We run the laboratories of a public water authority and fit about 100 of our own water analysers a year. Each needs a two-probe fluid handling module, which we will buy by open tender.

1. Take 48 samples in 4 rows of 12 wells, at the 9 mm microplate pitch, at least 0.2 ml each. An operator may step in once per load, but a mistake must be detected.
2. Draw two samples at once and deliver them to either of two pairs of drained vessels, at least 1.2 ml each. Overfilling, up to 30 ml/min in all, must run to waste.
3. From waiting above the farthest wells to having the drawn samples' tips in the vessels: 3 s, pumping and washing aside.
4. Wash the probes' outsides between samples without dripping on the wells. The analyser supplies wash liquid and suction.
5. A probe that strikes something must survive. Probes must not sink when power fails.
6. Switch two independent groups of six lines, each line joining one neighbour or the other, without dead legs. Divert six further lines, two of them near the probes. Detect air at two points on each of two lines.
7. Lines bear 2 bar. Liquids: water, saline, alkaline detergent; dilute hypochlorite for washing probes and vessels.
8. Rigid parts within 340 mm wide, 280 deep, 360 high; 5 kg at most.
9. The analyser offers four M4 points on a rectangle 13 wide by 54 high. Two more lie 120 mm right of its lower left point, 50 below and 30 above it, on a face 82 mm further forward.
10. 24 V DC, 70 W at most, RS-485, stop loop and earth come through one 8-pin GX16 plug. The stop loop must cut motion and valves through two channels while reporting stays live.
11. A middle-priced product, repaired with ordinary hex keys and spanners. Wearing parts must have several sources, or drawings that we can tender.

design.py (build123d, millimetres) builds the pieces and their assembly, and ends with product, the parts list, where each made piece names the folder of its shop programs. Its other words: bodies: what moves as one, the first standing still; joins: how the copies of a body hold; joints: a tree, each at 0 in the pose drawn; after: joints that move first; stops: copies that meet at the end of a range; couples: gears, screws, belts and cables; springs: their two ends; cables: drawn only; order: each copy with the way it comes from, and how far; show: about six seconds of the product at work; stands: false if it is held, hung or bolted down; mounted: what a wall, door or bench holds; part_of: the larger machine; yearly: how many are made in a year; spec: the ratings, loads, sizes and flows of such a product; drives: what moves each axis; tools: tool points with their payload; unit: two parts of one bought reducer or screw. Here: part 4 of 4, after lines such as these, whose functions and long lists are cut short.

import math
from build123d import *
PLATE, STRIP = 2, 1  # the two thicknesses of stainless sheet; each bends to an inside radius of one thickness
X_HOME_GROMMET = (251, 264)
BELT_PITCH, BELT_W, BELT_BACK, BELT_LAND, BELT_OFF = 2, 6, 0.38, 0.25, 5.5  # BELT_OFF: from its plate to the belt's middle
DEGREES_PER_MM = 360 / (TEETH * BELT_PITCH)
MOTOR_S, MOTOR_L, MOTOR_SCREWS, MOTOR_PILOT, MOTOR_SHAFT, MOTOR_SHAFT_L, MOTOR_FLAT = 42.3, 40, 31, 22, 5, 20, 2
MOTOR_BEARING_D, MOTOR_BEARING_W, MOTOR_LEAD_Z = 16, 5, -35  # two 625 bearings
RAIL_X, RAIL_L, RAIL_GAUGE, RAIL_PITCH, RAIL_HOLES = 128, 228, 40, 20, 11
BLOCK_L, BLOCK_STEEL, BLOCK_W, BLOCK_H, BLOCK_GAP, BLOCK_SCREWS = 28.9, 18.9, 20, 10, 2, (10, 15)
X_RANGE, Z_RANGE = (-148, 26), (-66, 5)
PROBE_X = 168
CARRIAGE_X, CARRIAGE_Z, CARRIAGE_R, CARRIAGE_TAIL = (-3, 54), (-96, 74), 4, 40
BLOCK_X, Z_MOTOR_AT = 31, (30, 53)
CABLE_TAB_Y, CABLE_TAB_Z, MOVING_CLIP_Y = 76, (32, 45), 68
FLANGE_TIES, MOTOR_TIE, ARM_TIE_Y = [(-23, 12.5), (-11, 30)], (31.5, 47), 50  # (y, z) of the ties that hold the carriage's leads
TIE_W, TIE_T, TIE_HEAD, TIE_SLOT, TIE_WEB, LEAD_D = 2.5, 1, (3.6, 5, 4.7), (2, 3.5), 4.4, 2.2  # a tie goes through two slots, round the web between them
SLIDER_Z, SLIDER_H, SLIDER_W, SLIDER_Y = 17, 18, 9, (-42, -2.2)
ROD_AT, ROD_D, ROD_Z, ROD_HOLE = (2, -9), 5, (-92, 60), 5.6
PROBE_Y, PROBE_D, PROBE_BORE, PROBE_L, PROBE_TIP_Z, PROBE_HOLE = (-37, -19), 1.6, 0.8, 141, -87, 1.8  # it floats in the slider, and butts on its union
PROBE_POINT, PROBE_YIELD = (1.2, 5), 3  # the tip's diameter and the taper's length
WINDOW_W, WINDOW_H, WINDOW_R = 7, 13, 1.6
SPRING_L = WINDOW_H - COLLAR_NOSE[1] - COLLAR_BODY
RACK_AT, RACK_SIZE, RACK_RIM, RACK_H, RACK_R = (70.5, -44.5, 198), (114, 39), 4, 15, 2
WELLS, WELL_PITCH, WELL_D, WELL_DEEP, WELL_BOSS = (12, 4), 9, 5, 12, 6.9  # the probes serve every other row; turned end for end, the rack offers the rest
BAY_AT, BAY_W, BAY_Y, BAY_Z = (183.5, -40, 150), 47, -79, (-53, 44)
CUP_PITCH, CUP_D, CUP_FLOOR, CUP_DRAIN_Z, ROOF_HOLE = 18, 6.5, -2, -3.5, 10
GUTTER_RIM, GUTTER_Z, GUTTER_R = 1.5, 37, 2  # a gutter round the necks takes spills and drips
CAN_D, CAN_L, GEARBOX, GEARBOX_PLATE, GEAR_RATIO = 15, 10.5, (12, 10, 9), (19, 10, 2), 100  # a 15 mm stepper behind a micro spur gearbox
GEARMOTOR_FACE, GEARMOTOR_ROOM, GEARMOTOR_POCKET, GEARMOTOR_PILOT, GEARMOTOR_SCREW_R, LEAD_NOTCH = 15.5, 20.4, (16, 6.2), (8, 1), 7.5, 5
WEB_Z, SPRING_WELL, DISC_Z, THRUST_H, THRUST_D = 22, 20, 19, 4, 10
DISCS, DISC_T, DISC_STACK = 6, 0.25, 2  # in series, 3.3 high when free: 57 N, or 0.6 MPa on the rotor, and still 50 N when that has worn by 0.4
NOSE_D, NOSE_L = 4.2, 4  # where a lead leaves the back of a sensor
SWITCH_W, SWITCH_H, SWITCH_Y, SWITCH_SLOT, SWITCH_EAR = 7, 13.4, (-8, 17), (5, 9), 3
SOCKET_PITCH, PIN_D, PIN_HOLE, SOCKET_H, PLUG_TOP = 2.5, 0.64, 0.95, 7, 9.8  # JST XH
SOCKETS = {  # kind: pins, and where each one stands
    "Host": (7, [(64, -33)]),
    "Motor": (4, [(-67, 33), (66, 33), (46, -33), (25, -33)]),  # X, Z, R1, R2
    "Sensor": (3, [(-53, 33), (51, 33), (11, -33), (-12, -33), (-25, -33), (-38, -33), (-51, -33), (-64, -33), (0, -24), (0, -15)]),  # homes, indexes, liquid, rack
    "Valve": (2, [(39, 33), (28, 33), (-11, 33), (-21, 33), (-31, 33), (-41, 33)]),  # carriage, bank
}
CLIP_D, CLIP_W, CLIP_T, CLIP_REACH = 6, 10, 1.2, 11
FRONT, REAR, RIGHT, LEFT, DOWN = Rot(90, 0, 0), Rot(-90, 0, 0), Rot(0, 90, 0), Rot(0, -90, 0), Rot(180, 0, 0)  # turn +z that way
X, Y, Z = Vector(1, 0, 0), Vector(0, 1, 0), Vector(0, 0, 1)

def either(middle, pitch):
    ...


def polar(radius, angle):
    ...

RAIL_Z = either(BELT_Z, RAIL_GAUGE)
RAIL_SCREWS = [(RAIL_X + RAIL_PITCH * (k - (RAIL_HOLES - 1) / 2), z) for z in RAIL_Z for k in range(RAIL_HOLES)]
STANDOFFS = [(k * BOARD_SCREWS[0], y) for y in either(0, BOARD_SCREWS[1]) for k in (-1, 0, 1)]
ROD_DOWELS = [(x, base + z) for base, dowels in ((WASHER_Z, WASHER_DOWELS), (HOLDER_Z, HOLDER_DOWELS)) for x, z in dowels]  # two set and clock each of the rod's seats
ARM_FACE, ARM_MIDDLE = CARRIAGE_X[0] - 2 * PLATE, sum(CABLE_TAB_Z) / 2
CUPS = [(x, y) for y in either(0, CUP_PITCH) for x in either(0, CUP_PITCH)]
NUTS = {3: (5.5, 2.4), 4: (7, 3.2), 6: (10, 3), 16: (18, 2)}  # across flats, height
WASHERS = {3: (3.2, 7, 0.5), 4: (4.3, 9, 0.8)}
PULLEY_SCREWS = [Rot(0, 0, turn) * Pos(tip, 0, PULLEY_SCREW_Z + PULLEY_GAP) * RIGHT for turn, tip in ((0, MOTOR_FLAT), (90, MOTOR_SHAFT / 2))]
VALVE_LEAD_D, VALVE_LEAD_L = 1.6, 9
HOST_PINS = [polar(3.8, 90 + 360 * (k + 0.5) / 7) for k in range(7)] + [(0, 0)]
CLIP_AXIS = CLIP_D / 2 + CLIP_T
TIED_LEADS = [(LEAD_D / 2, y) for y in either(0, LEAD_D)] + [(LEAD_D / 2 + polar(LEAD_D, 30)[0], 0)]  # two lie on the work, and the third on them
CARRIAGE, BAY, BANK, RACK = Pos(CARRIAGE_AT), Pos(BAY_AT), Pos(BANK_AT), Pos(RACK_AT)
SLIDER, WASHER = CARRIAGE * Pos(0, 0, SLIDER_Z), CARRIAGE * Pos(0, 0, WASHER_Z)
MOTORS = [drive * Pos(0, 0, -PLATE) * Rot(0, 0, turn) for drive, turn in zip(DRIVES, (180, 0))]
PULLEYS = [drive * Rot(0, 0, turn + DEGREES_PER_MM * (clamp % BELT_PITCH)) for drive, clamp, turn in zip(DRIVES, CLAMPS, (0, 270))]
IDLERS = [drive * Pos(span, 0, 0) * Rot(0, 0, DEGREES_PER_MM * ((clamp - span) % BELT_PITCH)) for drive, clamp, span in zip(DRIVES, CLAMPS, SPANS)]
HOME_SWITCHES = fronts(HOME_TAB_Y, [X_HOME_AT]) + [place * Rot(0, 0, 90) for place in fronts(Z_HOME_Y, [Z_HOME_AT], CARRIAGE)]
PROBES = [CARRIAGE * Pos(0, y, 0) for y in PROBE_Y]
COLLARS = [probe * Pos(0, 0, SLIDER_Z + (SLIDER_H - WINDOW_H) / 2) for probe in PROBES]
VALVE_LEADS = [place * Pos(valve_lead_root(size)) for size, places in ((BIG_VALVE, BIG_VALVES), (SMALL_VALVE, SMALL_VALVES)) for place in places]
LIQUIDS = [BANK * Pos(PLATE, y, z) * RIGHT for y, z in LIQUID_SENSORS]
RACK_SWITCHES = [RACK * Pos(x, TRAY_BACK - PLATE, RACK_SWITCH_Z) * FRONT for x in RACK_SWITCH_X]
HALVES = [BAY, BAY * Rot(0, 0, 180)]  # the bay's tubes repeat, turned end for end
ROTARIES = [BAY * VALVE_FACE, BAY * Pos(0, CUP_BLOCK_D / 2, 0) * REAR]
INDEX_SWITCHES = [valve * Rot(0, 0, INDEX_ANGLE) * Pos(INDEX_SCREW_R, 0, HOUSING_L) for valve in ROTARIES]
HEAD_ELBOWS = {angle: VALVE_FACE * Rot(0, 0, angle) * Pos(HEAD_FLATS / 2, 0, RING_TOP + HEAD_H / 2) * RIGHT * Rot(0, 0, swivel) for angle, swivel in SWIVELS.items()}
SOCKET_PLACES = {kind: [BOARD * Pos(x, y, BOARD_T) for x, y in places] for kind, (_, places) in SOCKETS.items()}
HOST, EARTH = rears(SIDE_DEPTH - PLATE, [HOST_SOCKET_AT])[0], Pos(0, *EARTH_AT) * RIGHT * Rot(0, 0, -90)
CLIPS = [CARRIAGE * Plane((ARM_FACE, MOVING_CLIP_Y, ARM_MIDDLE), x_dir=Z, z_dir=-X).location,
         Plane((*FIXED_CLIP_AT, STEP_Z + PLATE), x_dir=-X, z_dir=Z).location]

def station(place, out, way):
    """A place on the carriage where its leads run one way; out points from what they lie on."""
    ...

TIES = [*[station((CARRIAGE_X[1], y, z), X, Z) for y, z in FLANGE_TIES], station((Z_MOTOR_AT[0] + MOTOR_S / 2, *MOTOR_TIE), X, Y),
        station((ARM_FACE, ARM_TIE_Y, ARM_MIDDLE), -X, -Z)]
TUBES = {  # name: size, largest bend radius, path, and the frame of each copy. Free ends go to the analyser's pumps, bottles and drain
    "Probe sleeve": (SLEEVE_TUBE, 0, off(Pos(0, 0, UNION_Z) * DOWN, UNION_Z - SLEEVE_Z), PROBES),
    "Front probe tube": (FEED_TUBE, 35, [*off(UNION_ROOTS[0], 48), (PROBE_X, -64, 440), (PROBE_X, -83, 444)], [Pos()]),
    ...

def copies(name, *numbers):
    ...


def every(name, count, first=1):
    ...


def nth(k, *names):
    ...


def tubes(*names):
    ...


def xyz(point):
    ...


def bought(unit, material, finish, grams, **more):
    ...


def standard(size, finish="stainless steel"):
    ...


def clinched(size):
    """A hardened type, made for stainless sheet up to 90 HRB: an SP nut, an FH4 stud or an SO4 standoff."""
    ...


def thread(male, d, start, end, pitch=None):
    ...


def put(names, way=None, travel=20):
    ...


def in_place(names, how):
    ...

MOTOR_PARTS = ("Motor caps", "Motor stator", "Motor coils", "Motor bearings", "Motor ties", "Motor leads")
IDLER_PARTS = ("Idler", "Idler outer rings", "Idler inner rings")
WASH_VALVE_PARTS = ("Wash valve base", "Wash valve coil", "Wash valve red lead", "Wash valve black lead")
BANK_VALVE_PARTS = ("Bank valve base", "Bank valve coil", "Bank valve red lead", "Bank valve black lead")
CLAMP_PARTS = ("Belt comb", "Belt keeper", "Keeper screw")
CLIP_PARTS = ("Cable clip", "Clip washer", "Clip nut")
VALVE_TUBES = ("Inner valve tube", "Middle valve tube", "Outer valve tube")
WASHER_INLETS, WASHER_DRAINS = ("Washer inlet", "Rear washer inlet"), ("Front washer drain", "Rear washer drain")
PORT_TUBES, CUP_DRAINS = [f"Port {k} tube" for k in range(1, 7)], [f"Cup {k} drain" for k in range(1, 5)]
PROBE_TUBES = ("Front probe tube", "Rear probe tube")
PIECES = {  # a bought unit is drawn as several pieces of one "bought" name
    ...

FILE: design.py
    **{f"{kind} plug": bought(f"JST XH housing with crimp contacts, {pins} pins, 3 A", "PA66", "white plastic", 0.1 * pins) for kind, (pins, _) in SOCKETS.items()},
    "Host connector": bought("GX aviation connector, 16 mm panel socket, 8 pins, 125 V, 5 A", "zinc alloy, nickel plated", "nickel", 12,
                             threads=[thread(True, 16, (0, 0, 0), (0, 0, 11), 1)]),
    "Connector nut": bought("panel nut M16 x 1", "brass, nickel plated", "nickel", 1.4, threads=[thread(False, 16, (0, 0, 0), (0, 0, NUTS[16][1]), 1)]),
    "Earth terminal": bought("crimp ring terminal M3, 0.5-1.5 mm2", "copper, tinned", "tin", 0.5),
    "Grommet": bought("rubber grommet for a 16 mm hole, 16 x 12, 2 mm panel", "rubber", "grey rubber", 1.44, flexible=True),
    "Switch grommet": bought("rubber grommet for a 12 mm hole, 12 x 8, 2 mm panel", "rubber", "grey rubber", 0.95, flexible=True),
    "Cable clip": bought("nylon P-clip 6 mm, 10 wide, M3", "PA6", "white plastic", 0.6, flexible=True),
    **{name: bought(f"cable tie 2.5 x {length}, nylon, 80 N, cut to length ({name.lower()})", "PA66", "light grey plastic", grams, flexible=True)
       for name, length, grams in (("Valve lead tie", 100, 0.15), ("Lead tie", 100, 0.15), ("Motor lead tie", 200, 0.5))},

    **{name: clinched(size) for name, size in {
        "Rail nut": "CLINCH M3", "Z idler nut": "CLINCH M3", "Bay nut": "CLINCH M4", "Standoff": "STANDOFF M3x10",
        "Bracket stud": "STUD M4x10", "Stop stud": "STUD M4x8", "Earth stud": "STUD M3x10", "Clip stud": "STUD M3x10"}.items()},
    **{name: standard(size) for name, size in {  # set screws, and the carriage's screws that go into metal, have medium thread locker
        "Rail pin": "ISO2338 2x4", "Seat dowel": "ISO2338 2x6", "Keeper screw": "ISO4762 M2x6",
        "Rail screw": "ISO4762 M3x8", "Motor screw": "ISO7380 M3x6", "Pulley screw": "ISO4026 M3x4", "Idler nut": "ISO10511 M3",
        "X comb screw": "ISO7380 M3x8", "Z comb screw": "ISO7380 M3x10", "Carriage screw": "ISO7380 M3x4", "X flag screw": "ISO4762 M2x3",
        "Z flag screw": "ISO4762 M2x5", "Washer screw": "ISO7380 M3x8", "Holder screw": "ISO4762 M2.5x6", "Rod screw": "ISO4026 M3x3",
        "Collar screw": "ISO4026 M2x2", "Post screw": "ISO7380 M4x8", "Bay screw": "ISO4762 M4x8", "Cup block screw": "ISO4762 M4x10",
        "Housing screw": "ISO4762 M3x25", "Gearmotor screw": "ISO4762 M2x6", "Head screw": "ISO4762 M2.5x25", "Index screw": "ISO4762 M2x5",
        "Ring screw": "ISO4762 M1.6x12", "Rack switch screw": "ISO4762 M2x5",
        "Bracket washer": "ISO7089 M4", "Bracket nut": "ISO4032 M4", "Bar screw": "ISO4762 M3x20", "Board screw": "ISO4762 M3x6",
        "Earth washer": "ISO7089 M3", "Earth nut": "ISO4032 M3", "Clip washer": "ISO7089 M3", "Clip nut": "ISO10511 M3"}.items()},
    **{name: standard(size, "blackened steel") for name, size in {
        "Switch screw": "ISO4762 M2x5", "Wash valve screw": "ISO4762 M2x20", "Bank valve screw": "ISO4762 M2x16", "Liquid sensor screw": "ISO4762 M2x8"}.items()},
}

TIED = {"Valve lead tie-1": "Carriage plate-1", "Lead tie-1": "Carriage plate-1", "Motor lead tie-1": "Motor stator-2", "Lead tie-2": "Carriage plate-1"}
BODIES = {
    "frame": [],
    "carriage": ["Carriage plate-1", *every("Rail block", 2), *every("Carriage screw", 8), *nth(1, *CLAMP_PARTS), *every("X comb screw", 2),
                 "X flag-1", *every("X flag screw", 2), *nth(2, *MOTOR_PARTS, "Idler inner rings", "Idler screw"), "Z idler nut-1", "Z home switch-1",
                 *every("Motor screw", 4, 5), *every("Switch screw", 2, 3), "Z belt-1", "Probe washer-1", *every("Washer screw", 2), *every("Washer barb", 2), *every("Inlet barb", 2),
                 *every("Seat dowel", len(ROD_DOWELS)), "Rod holder-1", *every("Holder screw", 2), "Guide rod-1", "Rod screw-1", "Lower buffer-1", "Upper buffer-1",
                 *nth(1, *WASH_VALVE_PARTS), *nth(2, *WASH_VALVE_PARTS), *every("Wash valve screw", 4), *nth(1, "Clip stud", *CLIP_PARTS),
                 *tubes(*VALVE_TUBES, *WASHER_INLETS, *WASHER_DRAINS), "Inlet sleeve-1", *TIED],
    "slider": ["Slider-1", *every("Ball bush", 2), "Bush spacer-1", "Guide peg-1", *nth(2, *CLAMP_PARTS), *every("Z comb screw", 2), "Z flag-1", *every("Z flag screw", 2),
               *every("Probe spring", 2)],
    **{f"probe {k}": [*nth(k, "Probe", "Probe collar", "Collar screw", "Probe sleeve", "Probe union"), *tubes(tube)] for k, tube in enumerate(PROBE_TUBES, 1)},
    **{f"{axis} rotor": [*nth(k, "Motor rotor", "Pulley"), *every("Pulley screw", 2, 2 * k - 1)] for k, axis in enumerate("XZ", 1)},
    **{f"{axis} idler": nth(k, "Idler", "Idler outer rings") for k, axis in enumerate("XZ", 1)},
    **{f"R{k} spindle": nth(k, "Gearmotor output", "Valve shaft", "Stem bearing inner ring", "Thrust bearing race", "Rotor seal") for k in (1, 2)},
    **{f"R{k} rotor": nth(k, "Gearmotor rotor") for k in (1, 2)},
}

BARBED = {  # what each copy of a tube is pushed on
    "Probe sleeve": [nth(k, "Probe", "Probe union") for k in (1, 2)],
    "Front probe tube": [["Probe union-1"]], "Rear probe tube": [["Probe union-2"]],
    **{name: [["Wash valve base-1"], ["Wash valve base-2"]] for name in VALVE_TUBES},
    **{name: [[f"{barb}-{k}"]] for barb, names in (("Inlet barb", WASHER_INLETS), ("Washer barb", WASHER_DRAINS)) for k, name in enumerate(names, 1)},
    "Roof tube": [["Bulkhead-1"], ["Bulkhead-2"]],
    **{name: [[f"Head elbow-{k}", f"Bulkhead-{near}"], [f"Head elbow-{k + 6}", f"Bulkhead-{far}"]]
       for k, (name, near, far) in enumerate(zip(PORT_TUBES, (2, 7, 6, 1, 5, 8), (3, 12, 9, 4, 10, 11)), 1)},
    **{name: [nth(k, "Cup elbow", "Waste coupling")] for k, name in enumerate(CUP_DRAINS, 1)},
    "Overflow tube": [["Overflow elbow-1"]],
    "Front waste hose": [["Waste coupling-1"], ["Waste coupling-2"]], "Rear waste hose": [["Waste coupling-3"], ["Waste coupling-4"]],
    **{f"Floor tube {letter}": [[f"Bulkhead-{k}"]] for letter, k in zip("ABCDEFGH", (7, 8, 5, 6, 9, 10, 11, 12))},
    "Sensor tube": [["Bank valve base-1"], ["Bank valve base-2"]],
    **{f"Rearward tube {letter}": [[f"Bank valve base-{k}"]] for letter, k in zip("ABC", (2, 1, 1))},
    **{f"Low tube {letter}": [[f"Bank valve base-{k}"]] for letter, k in zip("ABCDE", (3, 3, 3, 4, 4))},
    "Riser A": [["Bulkhead-4"]], "Riser B": [["Bank valve base-2"]], "Riser C": [["Bulkhead-3"]], "Riser D": [["Bank valve base-4"]],
}
SLEEVED = {"Inlet sleeve-1": "Rear washer inlet-1", "Line sleeve-1": "Low tube B-1", "Line sleeve-2": "Low tube C-1", "Line sleeve-3": "Riser B-1", "Line sleeve-4": "Riser D-1"}
ALL_SOCKETS = [(f"{kind} socket-{k}", f"{kind} plug-{k}") for kind, (_, places) in SOCKETS.items() for k in range(1, len(places) + 1)]
CLINCHED = [*every("Rail nut", len(RAIL_SCREWS)), *every("Bay nut", 3), *every("Bracket stud", 2), *every("Stop stud", 2), *every("Standoff", len(STANDOFFS)),
            "Earth stud-1", "Clip stud-2"]

JOINS = [
    *[[copy, "Chassis-1", "press"] for copy in CLINCHED], *[[copy, "Carriage plate-1", "press"] for copy in ("Clip stud-1", "Z idler nut-1")],
    *[[pin, "Chassis-1", "press"] for pin in every("Rail pin", 2)], *[[pin, "Carriage plate-1", "press"] for pin in every("Seat dowel", len(ROD_DOWELS))],
    *[[bush, "Slider-1", "glue"] for bush in every("Ball bush", 2)], ["Guide peg-1", "Slider-1", "press"],
    ["Lower buffer-1", "Guide rod-1", "press"], ["Upper buffer-1", "Guide rod-1", "press"], *[[*nth(k, "End stop", "Stop stud"), "press"] for k in (1, 2)],
    ["Well rack-1", "Rack tray-1", "rests"], *[[magnet, "Well rack-1", "press"] for magnet in every("Rack magnet", 2)],
    *[[tie, work, "tie"] for tie, work in TIED.items()],
    *[[f"{name}-{k}", fitting, "press"] for name, ends in BARBED.items() for k, fittings in enumerate(ends, 1) for fitting in fittings],  # stretched over a barb
    *[[sleeve, tube, "press"] for sleeve, tube in SLEEVED.items()],
    *[[socket, "Controller board-1", "solder"] for socket, _ in ALL_SOCKETS],
    *[[plug, socket, "press"] for socket, plug in ALL_SOCKETS],  # held by the XH friction lock, and pulled by hand
]


def motor_steps(k):
    return [put(nth(k, *MOTOR_PARTS, "Motor rotor"), Y, 30), put(every("Motor screw", 4, 4 * k - 3), -Y, 10)]


def belt_steps(k, axis, path):
    """Pulley and idler are laid into the loose belt and go on with it, so that it passes no flange. The motor is slid inward until the idler is screwed on."""
    return [{"group": f"{axis} belt loop", "steps": [put(f"Pulley-{k}"), put(nth(k, *IDLER_PARTS), -Y), *in_place([f"{axis} belt-1"], "threaded")]},
            {"put": [f"@{axis} belt loop"], "path": path}, put(f"Idler screw-{k}", -Y, 25),
            *[put(f"Pulley screw-{2 * k - 1 + n}", Plane(PULLEYS[k - 1] * place).z_dir, 8) for n, place in enumerate(PULLEY_SCREWS)]]


def clamp_steps(k):
    """The clamp is closed on its belt in the open: the keeper is pushed home and locked by its own screw."""
    return [put(copy, -Y) for copy in nth(k, *CLAMP_PARTS)]


def screws_past(screws, span, moving, shift):
    """Rail screws: first those that lie free, then those in a span of x, from which the moving copies are pushed away."""
    covered = [k for k in screws if span[0] < RAIL_SCREWS[k - 1][0] < span[1]]
    return [put(copies("Rail screw", *[k for k in screws if k not in covered]), -Y, 15),
            {**put(copies("Rail screw", *covered), -Y, 15), "aside": {copy: [shift, 0, 0] for copy in moving}}]


def rotary_valve_group(k):
    out = Plane(ROTARIES[k - 1]).z_dir
    return {"group": f"rotary valve {k}", "steps": [
        put(f"Valve housing-{k}"), put(nth(k, "Gearmotor case", "Gearmotor rotor", "Gearmotor output"), -out, 30),
        put(every("Gearmotor screw", 2, 2 * k - 1), out, 10), put(nth(k, "Stem bearing outer ring", "Stem bearing inner ring"), out),
        *[put(disc, out) for disc in every("Disc spring", DISCS, DISCS * (k - 1) + 1)], put(nth(k, "Thrust bearing seat", "Thrust bearing race"), out),
        {"group": f"gland {k}", "steps": [put(f"Stator ring-{k}"), put(f"Isolation seal-{k}", out, 10)]},
        put(f"Valve shaft-{k}", out), put(f"@gland {k}", out), put(every("Ring screw", 2, 2 * k - 1), out), put(f"Rotor seal-{k}", out), put(f"Stator head-{k}", out),
        put(every("Head screw", 3, 3 * k - 2), out, 30), put(f"Index switch-{k}", Plane(INDEX_SWITCHES[k - 1]).x_dir), put(f"Index screw-{k}", out)]}


CARRIAGE_STEPS = [
    put("Carriage plate-1"), put("Clip stud-1", X, 15), put("Z idler nut-1", Y, 10), put(every("Seat dowel", len(ROD_DOWELS)), Y, 10),
    put("Rod holder-1", -Y), put(every("Holder screw", 2), Y, 10),  # only snug until the rod stands in both its seats
    put("Probe washer-1", -Y), put(every("Washer screw", 2), Y, 12), put(every("Washer barb", 2), X, 8), put(every("Inlet barb", 2), -X, 8),
    *motor_steps(2), put("X flag-1", X), put(every("X flag screw", 2), X, 8)]
BARE_CARRIAGE = [*[copy for step in CARRIAGE_STEPS for copy in step["put"]], *every("Rail block", 2), *nth(1, *CLAMP_PARTS), *every("Carriage screw", 8), *every("X comb screw", 2)]
ORDER = [  # "threaded": a belt is looped round its two loose wheels, and a tube is bent by hand on to its barbs
    put("Chassis-1"),
    put(every("Rail nut", len(RAIL_SCREWS)) + every("Bay nut", 3), Y, 10), put(every("Bracket stud", 2) + every("Standoff", len(STANDOFFS)), -Y, 15),
    put(every("Stop stud", 2) + every("Rail pin", 2), Y, 15), put("Earth stud-1", -X, 15), put("Clip stud-2", -Z, 15), put("Switch grommet-1", Y, 10),
    *motor_steps(1), *belt_steps(1, "X", [[0, -30, 0]]), put("Idler nut-1", Y, 8), *clamp_steps(1),
    put(nth(1, "Rail", "Rail block"), -Y),  # the master rail is pressed down on its pins while it is screwed tight
    *screws_past(range(1, RAIL_HOLES + 1), either(PROBE_X + BLOCK_X, 2 * RAIL_PITCH), ["Rail block-1"], -3 * RAIL_PITCH),
    put(nth(2, "Rail", "Rail block"), -Y), put(copies("Rail screw", RAIL_HOLES + 1, 2 * RAIL_HOLES), -Y, 15),  # the upper rail's end screws are only snug for now
    put(every("End stop", 2), -Y, 10),

    rotary_valve_group(1), rotary_valve_group(2),
    {"group": "valve block", "steps": [
        put("Cup block-1"), put("@rotary valve 1", -Y), put("@rotary valve 2", Y),
        put(copies("Housing screw", 1, 2), -Y, 45), put(copies("Housing screw", 3, 4), Y, 45),
        *[put(f"Head elbow-{k}", Plane(place).z_dir, 8) for k, place in enumerate([half * elbow for half in HALVES for elbow in HEAD_ELBOWS.values()], 1)],
        put(copies("Cup elbow", 1, 3), -Z, 8), put(copies("Cup elbow", 2, 4), X, 8)]},
    {"group": "bay", "steps": [
        put("Bay-1"), put(every("Grommet", 2), X, 10), put(every("Bulkhead", 12), Z, 15), put(every("Bulkhead nut", 12), -Z, 15),
        put(every("Waste coupling", 4), -Z, 15), put(every("Coupling nut", 4), Z, 15),
        {"put": ["@valve block"], "path": [[0, 0, -2.5], [60, 0, 0]]}, put(every("Cup block screw", 2), -X, 12), put("Overflow elbow-1", -X, 15),
        *in_place(tubes(*PORT_TUBES, *CUP_DRAINS), "threaded")]},
    put("@bay", -Y, 60), put(every("Bay screw", 3), -Y, 12),

    {"group": "carriage", "steps": CARRIAGE_STEPS},
    put("@carriage", -Y, 100), put(every("Carriage screw", 8), -Y, 15), put(every("X comb screw", 2), -Y, 50),
    # The carriage is run from end to end, which sets the upper rail parallel to the master; then all that rail's screws are driven tight
    *screws_past(range(RAIL_HOLES + 2, 2 * RAIL_HOLES), [PROBE_X + x for x in CARRIAGE_X], BARE_CARRIAGE, -5 * RAIL_PITCH),
    *belt_steps(2, "Z", [[0, -18.5, 0], [-5, 0, 0], [0, 0, 170]]), *clamp_steps(2),
    {"group": "slider", "steps": [put("Slider-1"), *[put(copy, Z, 50) for copy in ("Ball bush-2", "Bush spacer-1", "Ball bush-1")], put("Guide peg-1", Y, 10)]},
    put("@slider", -Y, 60), put(every("Z comb screw", 2), -Y, 12), put(["Lower buffer-1", "Upper buffer-1"], -X), put("Guide rod-1", Z, 160), put("Rod screw-1", -X, 8),
    put("Z flag-1", -Y, 30), put(every("Z flag screw", 2), X, 8),
    put("X home switch-1", -Y), put("Z home switch-1", X, 30), put(every("Switch screw", 4), -Y, 10),
    *[put(nth(k, *WASH_VALVE_PARTS), -Y) for k in (1, 2)], put(every("Wash valve screw", 4), -Y, 25),

    {"group": "valve bank", "steps": [
        put("Valve bracket-1"), put("Valve bar-1", Z), put("Bar screw-1", X, 25),
        *[put(nth(k, *BANK_VALVE_PARTS), Z, 30) for k in (1, 2, 3, 4)], put(every("Bank valve screw", 4), -Y), put(every("Bank valve screw", 4, 5), Y),
        put(every("Liquid sensor", 4), X), put(every("Liquid sensor screw", 8), X, 12)]},
    put("@valve bank", Y, 30), put(every("Bracket washer", 2), Y, 10), put(every("Bracket nut", 2), Y, 10),

    put(every("Tray post", 2), -Y), put(copies("Post screw", 1, 2), Y, 12), put("Rack tray-1", -Y), put(copies("Post screw", 3, 4), -Y, 12),
    put(every("Rack switch", 2), -Y), put(every("Rack switch screw", 4), -Y, 10),
    {"group": "controller", "steps": [put("Controller board-1"), put([socket for socket, _ in ALL_SOCKETS], Y, 10)]},
    put("@controller", Y, 30), put(every("Board screw", len(STANDOFFS)), Y, 10), put([plug for _, plug in ALL_SOCKETS], Y, 12),
    put("Host connector-1", -Y), put("Connector nut-1", Y), *[put(copy, X, 10) for copy in ("Earth washer-1", "Earth terminal-1", "Earth washer-2", "Earth nut-1")],
    *[put(copy, way, 10) for k, way in ((1, -X), (2, Z)) for copy in nth(k, *CLIP_PARTS)], *in_place(TIED, "tied"),

    *in_place(tubes(*[name for name in TUBES if name not in (*PORT_TUBES, *CUP_DRAINS, *PROBE_TUBES, "Probe sleeve")]), "threaded"),
    *in_place(SLEEVED, "threaded"),
    *[step for k in (1, 2) for step in (
        {"group": f"collar {k}", "steps": [put(f"Probe collar-{k}"), put(f"Probe spring-{k}", Z, 10)]}, put(f"@collar {k}", -X, 15))],
    put(every("Probe", 2), Z, 130), put(every("Collar screw", 2), X, 8), put(every("Probe sleeve", 2), Z), put(every("Probe union", 2), Z, 10),
    put(tubes(*PROBE_TUBES), Z, 10), {"group": "rack", "steps": [put("Well rack-1"), put(every("Rack magnet", 2), -Z, 15)]}, put("@rack", Z, 15),
]


def point(body, place, way=None):
    return [body, xyz(place)] + ([xyz(way)] if way is not None else [])


def cable(d, body, root, corners, socket, finish="light grey plastic"):
    """Leaves root along its z, passes the corners and ends in a plug on the board."""
    through = [point(body, root, Plane(root).z_dir), *[corner if isinstance(corner, list) else point(body, corner) for corner in corners]]
    plug = (socket * Pos(0, -0.5, PLUG_TOP)).position
    return {"d": d, "finish": finish, "through": [*through, point("frame", plug + Y * (3 * d)), point("frame", plug, -Y)]}


def cable_loop(across=0, out=0):
    """From the carriage's clip round a half circle to the rear and down to the fixed one; X only skews it. across and out place a lead in the bundle."""
    moving, fixed = ((clip * Pos(-CLIP_REACH, 0, CLIP_AXIS)).position + X * across for clip in CLIPS)
    radius = (moving.Z - fixed.Z) / 2

    def on(body, eye, angle, ahead=CLIP_W, way=None):
        y, z = polar(radius + out, angle)
        return point(body, (eye.X, eye.Y + ahead + y, fixed.Z + radius + z), way)

    return [on("carriage", moving, 90, -CLIP_W / 2, Y), on("carriage", moving, 90, way=Y), on("carriage", moving, 40),
            on("frame", fixed, -40), on("frame", fixed, -90, way=-Y), on("frame", fixed, -90, -CLIP_W / 2, -Y)]


def carriage_cable(d, root, corners, k, socket):
    """The four leads of the carriage run through one loop."""
    loop = cable_loop(*polar(1.6, 90 * k))
    x, y, z = loop[-1][1]
    return cable(d, "carriage", root, [*corners, *loop, point("frame", (x, y - 11, z + 12)), point("frame", (socket.position.X, 38, 294))], socket)


def in_bundle(k, *places):
    """Lead k of the tied bundle, at each of its stations."""
    return [point("carriage", place * Pos(*TIED_LEADS[k]), Plane(place).z_dir) for place in places]


def tied_run(k):
    """Up the outside of the carriage's flange, along the Z motor high over the back plate, round the motor's back and over the arm to the clip."""
    y, z, face, back, top, bend = FLANGE_TIES[1][0], MOTOR_TIE[1], CARRIAGE_X[1], PLATE + MOTOR_L, CABLE_TAB_Z[1], 4 * LEAD_D
    return in_bundle(k, TIES[1], station((face, y, z - bend), X, Z), station((face + 1, y + bend, z), X, Y), TIES[2],
                     station((face - 2, back - 2, z), X, Y), station((face - 2 - bend, back - 2 + bend, z), Y, -X),
                     station((ARM_FACE - 0.5 + bend, ARM_TIE_Y, top + bend), Z, -X), station((ARM_FACE - 0.5, ARM_TIE_Y, top), -X, -Z), TIES[3])


def bay_cable(d, root, hole, k, socket, *corners):
    """Leaves the bay through a grommet, at the point hole of the wall's outside."""
    return cable(d, "frame", root, [*corners, point("frame", hole + X * PLATE, -X), point("frame", hole - X * 3, -X), hole + Vector(-12 - k, 9, 2),
                                    (122 - 2.6 * k, 22, 192), (117 - 2.6 * k, 34, 226)], socket)


def by(valve, *place):
    return (valve * Pos(*place)).position


MOTOR_ROOTS = [motor * Pos(0, -MOTOR_S / 2 - 4, MOTOR_LEAD_Z) * FRONT for motor in MOTORS]
HOME_ROOTS = [switch * Pos(0, SWITCH_Y[0] - 5, SWITCH_H / 2) * FRONT for switch in HOME_SWITCHES]
VALVE_ROOTS = [lead * Pos(0, 0, VALVE_LEAD_L) for lead in VALVE_LEADS]
PLUGS = SOCKET_PLACES

# Supply: the analyser gives 24 V, 5 A, its RS-485 pair, its stop loop and earth through the GX16 connector; the host cable takes them to the
#   board
# +24 V: through a 4 A fuse and a surge diode to the 5 V converter and the stop relay's contact.
# +24 V switched, 2.2 A at most, with a surge diode of its own: the analyser's cover and stop switches feed the relay's coil and, as a second
#   channel, a soft-start MOSFET behind its contact, so opening one cuts motors and valves twice over. The microcontroller reads loop and contact.
#   X stepper (1.2 A rms a phase, 1.7 A for the peak force), Z stepper (0.18 A; its sense resistors allow 0.25 A),
#   R1 and R2 gearmotors (0.35 A; their sense resistors allow 0.47 A):
#   a TMC2226 and a 4-core cable each. The X and Z drivers report a stall, on which the controller stops, and homes the axis again.
#   Six solenoid valves (125 mA): a MOSFET with its flyback diode, and a 2-core cable each.
# +5 V, 1 A converter: microcontroller, RS-485 driver, and on 3-core cables two home switches, two index switches, four liquid sensors
#   and the rack's two switches, by which the controller knows whether a rack is there and which way round it lies, and so which sample is in which well.
# No axis has a brake or an encoder, and there is no fan. Without power the Z motor's detent torque, 3 N at the belt, should hold the 1.5 N of slider, tubes and liquid.
CABLES = [
    {"d": 4.5, "finish": "light grey plastic", "through": [
        point("frame", HOST * Pos(0, -1, -12), -Y), point("frame", (21, 85, 244)), point("frame", (36, 56, 244)),
        point("frame", (66, 42, 243)), point("frame", PLUGS["Host"][0] * Pos(0, -0.5, PLUG_TOP), -Y)]},
    {"d": 2, "finish": "green plastic", "through": [
        point("frame", HOST * Pos(*HOST_PINS[0], -12), -Y), point("frame", (18, 84, 236)), point("frame", (11, 72, 232)),
        point("frame", EARTH * Pos(15, 0, PLATE + WASHERS[3][2] + 1.75), Y)]},
    cable(2.6, "frame", MOTOR_ROOTS[0], [(262, 37, 266), (246, 37, 264), (228, 35, 286), (218, 35, 306)], PLUGS["Motor"][0]),
    cable(2, "frame", HOME_ROOTS[0], [(270, -24, 256), (258, -14, 259), point("frame", (X_HOME_GROMMET[0], -3, X_HOME_GROMMET[1]), Y),
                                      point("frame", (X_HOME_GROMMET[0], 5, X_HOME_GROMMET[1]), Y), (242, 26, 270), (212, 33, 300)], PLUGS["Sensor"][0]),
    {"d": 6.2, "finish": "light grey plastic", "through": cable_loop()},  # braided sleeve round the carriage's leads, which both clips squeeze
    carriage_cable(2.6, MOTOR_ROOTS[1], [(161, 26, 353), (156, 28, 344), (156, 31, 331), (156.5, 40, 326.5)], 3, PLUGS["Motor"][1]),
    carriage_cable(2, HOME_ROOTS[1], [(232, -42, 327), (232, -37, 317), (227.5, -27, 316), *tied_run(2)], 2, PLUGS["Sensor"][1]),
    *[carriage_cable(LEAD_D, VALVE_ROOTS[k], [*corners, *in_bundle(k, TIES[0]), *tied_run(k)], k, PLUGS["Valve"][k])
      for k, corners in enumerate(([point("carriage", (249, -49, 299), Y), (241, -41, 297), (228, -37, 300)], [point("carriage", (249, -49, 273), Y + Z / 3), (240, -40, 279), (226, -35, 295)]))],
    *[cable(2.2, "frame", root, [root.position + Vector(-9, -3, 7), (228, 52 + 2.5 * k, 270), (210, 35, 288 - 2.5 * k), (socket.position.X + 9, 33, 302)], socket)
      for k, (root, socket) in enumerate(zip(VALVE_ROOTS[2:], PLUGS["Valve"][2:]))],
    *[cable(2, "frame", sensor * Pos(0, 0, -NOSE_L) * DOWN, [sensor.position + Vector(-9 - 2.5 * (k // 2), 0, 8), (253 - 2.5 * (k // 2), sensor.position.Y, 220),
                                                       (253 - 2.5 * (k // 2), 54, 232 + 2.5 * (k % 2)), (222, 35, 232 + 2.2 * k)], socket)
      for k, (sensor, socket) in enumerate(zip(LIQUIDS, PLUGS["Sensor"][4:]))],
    *[cable(2, "frame", switch * Pos(0, 0, -NOSE_L) * DOWN, corners, socket) for switch, socket, corners in zip(RACK_SWITCHES, PLUGS["Sensor"][-2:], (
        [(53, 8, 189), (57, 26, 212), (60, 31, 232), (74, 31, 253), (110, 31, 257), (133, 33.5, 253)],
        [(86, 6, 189), (70, 20, 208), (62.5, 24, 230), (63, 25, 250), (78, 29, 264), (110, 31, 266), (133, 33.5, 262)]))],
    *[bay_cable(2.4, valve * Pos(-CAN_D / 2, 0, LEAD_NOTCH / 2) * LEFT, by(valve, -BAY_W / 2, 0, LEAD_NOTCH / 2), 3 - k, PLUGS["Motor"][2 + k])
      for k, valve in enumerate(ROTARIES)],
    *[bay_cable(1.8, switch * Pos(-2.4, 0, 4.4) * RIGHT, by(valve, -BAY_W / 2, 1, 7), 1 - k, PLUGS["Sensor"][2 + k],
                by(valve, -17.5, 17.5, 25.5), by(valve, -18.6, 15, 19), by(valve, -18.3, 7, 12))
      for k, (valve, switch) in enumerate(zip(ROTARIES, INDEX_SWITCHES))],
]


def mouth(name, copy=0):
    """A point just inside a tube's free end."""
    *_, before, end = map(Vector, TUBES[name][2])
    return xyz(TUBES[name][3][copy] * Pos(end + (before - end).normalized()))


FIRST_WELL = RACK_AT[0] - WELL_PITCH * (WELLS[0] - 1) / 2 - PROBE_X
FIRST_CUP = BAY_AT[0] - CUP_PITCH / 2 - PROBE_X

product = {
    "name": "Two-probe fluid handling module",
    "yearly": 100,
    "part_of": "laboratory analyser",
    "stands": False,
    "mounted": ["Chassis-1"],
    "pieces": PIECES,
    "bodies": BODIES,
    "joins": JOINS,
    "joints": [
        {"name": "X", "type": "slide", "on": "frame", "moves": "carriage", "at": [PROBE_X + BLOCK_X, -BLOCK_H / 2, RAIL_Z[0]], "axis": [1, 0, 0], "range": list(X_RANGE)},
        {"name": "Z", "type": "slide", "on": "carriage", "moves": "slider", "at": xyz(SLIDER * Pos(*ROD_AT, SLIDER_H / 2)), "axis": [0, 0, 1], "range": list(Z_RANGE),
         "after": {"X": FIRST_CUP}},  # the whole stroke is free only over the cups; elsewhere the controller stops it short
        *[{"name": f"probe {k} yield", "type": "slide", "on": "slider", "moves": f"probe {k}", "at": xyz(collar), "axis": [0, 0, 1], "range": [0, PROBE_YIELD]}
          for k, collar in enumerate(COLLARS, 1)],
        *[{"name": f"{axis} {wheel}", "type": "hinge", "on": body, "moves": f"{axis} {wheel}", "at": xyz(places[k] * Pos(0, 0, BELT_OFF)), "axis": [0, 1, 0]}
          for k, (axis, body) in enumerate((("X", "frame"), ("Z", "carriage"))) for wheel, places in (("rotor", PULLEYS), ("idler", IDLERS))],
        *[{"name": f"R{k}", "type": "hinge", "on": "frame", "moves": f"R{k} spindle", "at": xyz(valve * Pos(0, 0, WEB_Z)), "axis": xyz(Plane(valve).z_dir)}
          for k, valve in enumerate(ROTARIES, 1)],
        *[{"name": f"R{k} rotor", "type": "hinge", "on": "frame", "moves": f"R{k} rotor", "at": xyz(valve), "axis": xyz(Plane(valve).z_dir)}
          for k, valve in enumerate(ROTARIES, 1)],
    ],
    "stops": [
        {"joint": "X", "at": X_RANGE[0], "between": ["Rail block-1", "End stop-1"]}, {"joint": "X", "at": X_RANGE[1], "between": ["Rail block-1", "End stop-2"]},
        {"joint": "Z", "at": Z_RANGE[0], "between": ["Slider-1", "Lower buffer-1"]}, {"joint": "Z", "at": Z_RANGE[1], "between": ["Ball bush-1", "Upper buffer-1"]},
        *[{"joint": f"probe {k} yield", "at": end, "between": [f"Probe collar-{k}", "Slider-1"]} for k in (1, 2) for end in (0, PROBE_YIELD)],
    ],
    "couples": [  # each belt runs with its comb, but is listed on the body that carries its wheels
        *[{"follows": f"{axis} rotor", "drive": axis, "ratio": DEGREES_PER_MM, "between": nth(k, "Pulley", "Belt comb"), "belt": f"{axis} belt-1"} for k, axis in enumerate("XZ", 1)],
        *[{"follows": f"{axis} idler", "drive": f"{axis} rotor", "between": nth(k, "Idler", "Pulley"), "belt": f"{axis} belt-1"} for k, axis in enumerate("XZ", 1)],
        *[{"follows": f"R{k} rotor", "drive": f"R{k}", "ratio": GEAR_RATIO, "between": nth(k, "Gearmotor rotor", "Gearmotor output"), "unit": True} for k in (1, 2)],
    ],
    "springs": [{"copy": f"Probe spring-{k}", "from": [f"probe {k}", xyz(collar * Pos(0, 0, WINDOW_H - SPRING_L))], "to": ["slider", xyz(collar * Pos(0, 0, WINDOW_H))]}
                for k, collar in enumerate(COLLARS, 1)],
    "drives": [
        {"joint": "X", "by": nth(1, "Motor stator", "Motor rotor"), "rated": 26, "peak": 66, "speed": 200},  # the belt's working pull; the motor's holding torque
        {"joint": "Z", "by": nth(2, "Motor stator", "Motor rotor"), "rated": 7, "peak": 10, "speed": 100},
        *[{"joint": f"R{k}", "by": nth(k, "Gearmotor case", "Gearmotor rotor"), "rated": 0.1, "peak": 0.13, "speed": 120} for k in (1, 2)],  # rotor and O-ring drag with 0.04
    ],
    "tools": [{"on": f"Probe-{k}", "at": xyz(probe * Pos(0, 0, PROBE_TIP_Z)), "payload_kg": 0.05} for k, probe in enumerate(PROBES, 1)],
    "cables": CABLES,
    "order": ORDER,
    "show": [
        {"move": {"X": FIRST_WELL + 3 * WELL_PITCH}, "seconds": 0.9}, {"move": {"Z": -23}, "seconds": 0.4}, {"move": {"R1": 60}, "seconds": 0.7},
        {"move": {"Z": 0}, "seconds": 0.4}, {"move": {"X": FIRST_CUP}, "seconds": 0.9}, {"move": {"Z": -60}, "seconds": 0.8},
        {"move": {"R1": 180, "R2": 120}, "seconds": 1.4}, {"move": {"Z": 0}, "seconds": 0.8}, {"move": {"X": 0}, "seconds": 0.2},
    ],
    "spec": {
        "grams": 4200,
        "volts": 24, "watts": 70,
        "flows": [
            {"of": "water", "bar": 2, "in": mouth("Floor tube A"), "out": mouth("Roof tube", 1), "open": {"R1": 0}, "shut": {"R1": 30}, "bore": 0.5},
            {"of": "water", "bar": 2, "in": mouth("Floor tube H"), "out": mouth("Floor tube E"), "open": {"R2": 0}, "shut": {"R2": 30}, "bore": 0.5},
            *[{"of": "water", "bar": 2, "in": mouth(tube), "out": xyz(probe * Pos(0, 0, PROBE_TIP_Z + 1)), "bore": 0.7} for tube, probe in zip(PROBE_TUBES, PROBES)],
            *[{"of": "water", "bar": 2, "in": mouth("Middle valve tube", k), "out": mouth("Inner valve tube", k), "bore": 0.7} for k in (0, 1)],
            *[{"of": "water", "bar": 0, "in": mouth(inlet), "out": mouth(drain), "bore": 0.5} for inlet, drain in zip(WASHER_INLETS, WASHER_DRAINS)],
            *[{"of": "water", "bar": 0, "in": xyz(BAY * Pos(*cup, 0)), "out": mouth(hose, k), "bore": 0.4}
              for cup, (hose, k) in zip(CUPS, [(hose, k) for hose in ("Front waste hose", "Rear waste hose") for k in (0, 1)])],
            {"of": "water", "bar": 0, "in": xyz(BAY * Pos(0, 0, GUTTER_Z - 1)), "out": mouth("Overflow tube"), "bore": 1.5},
        ],
    },
}
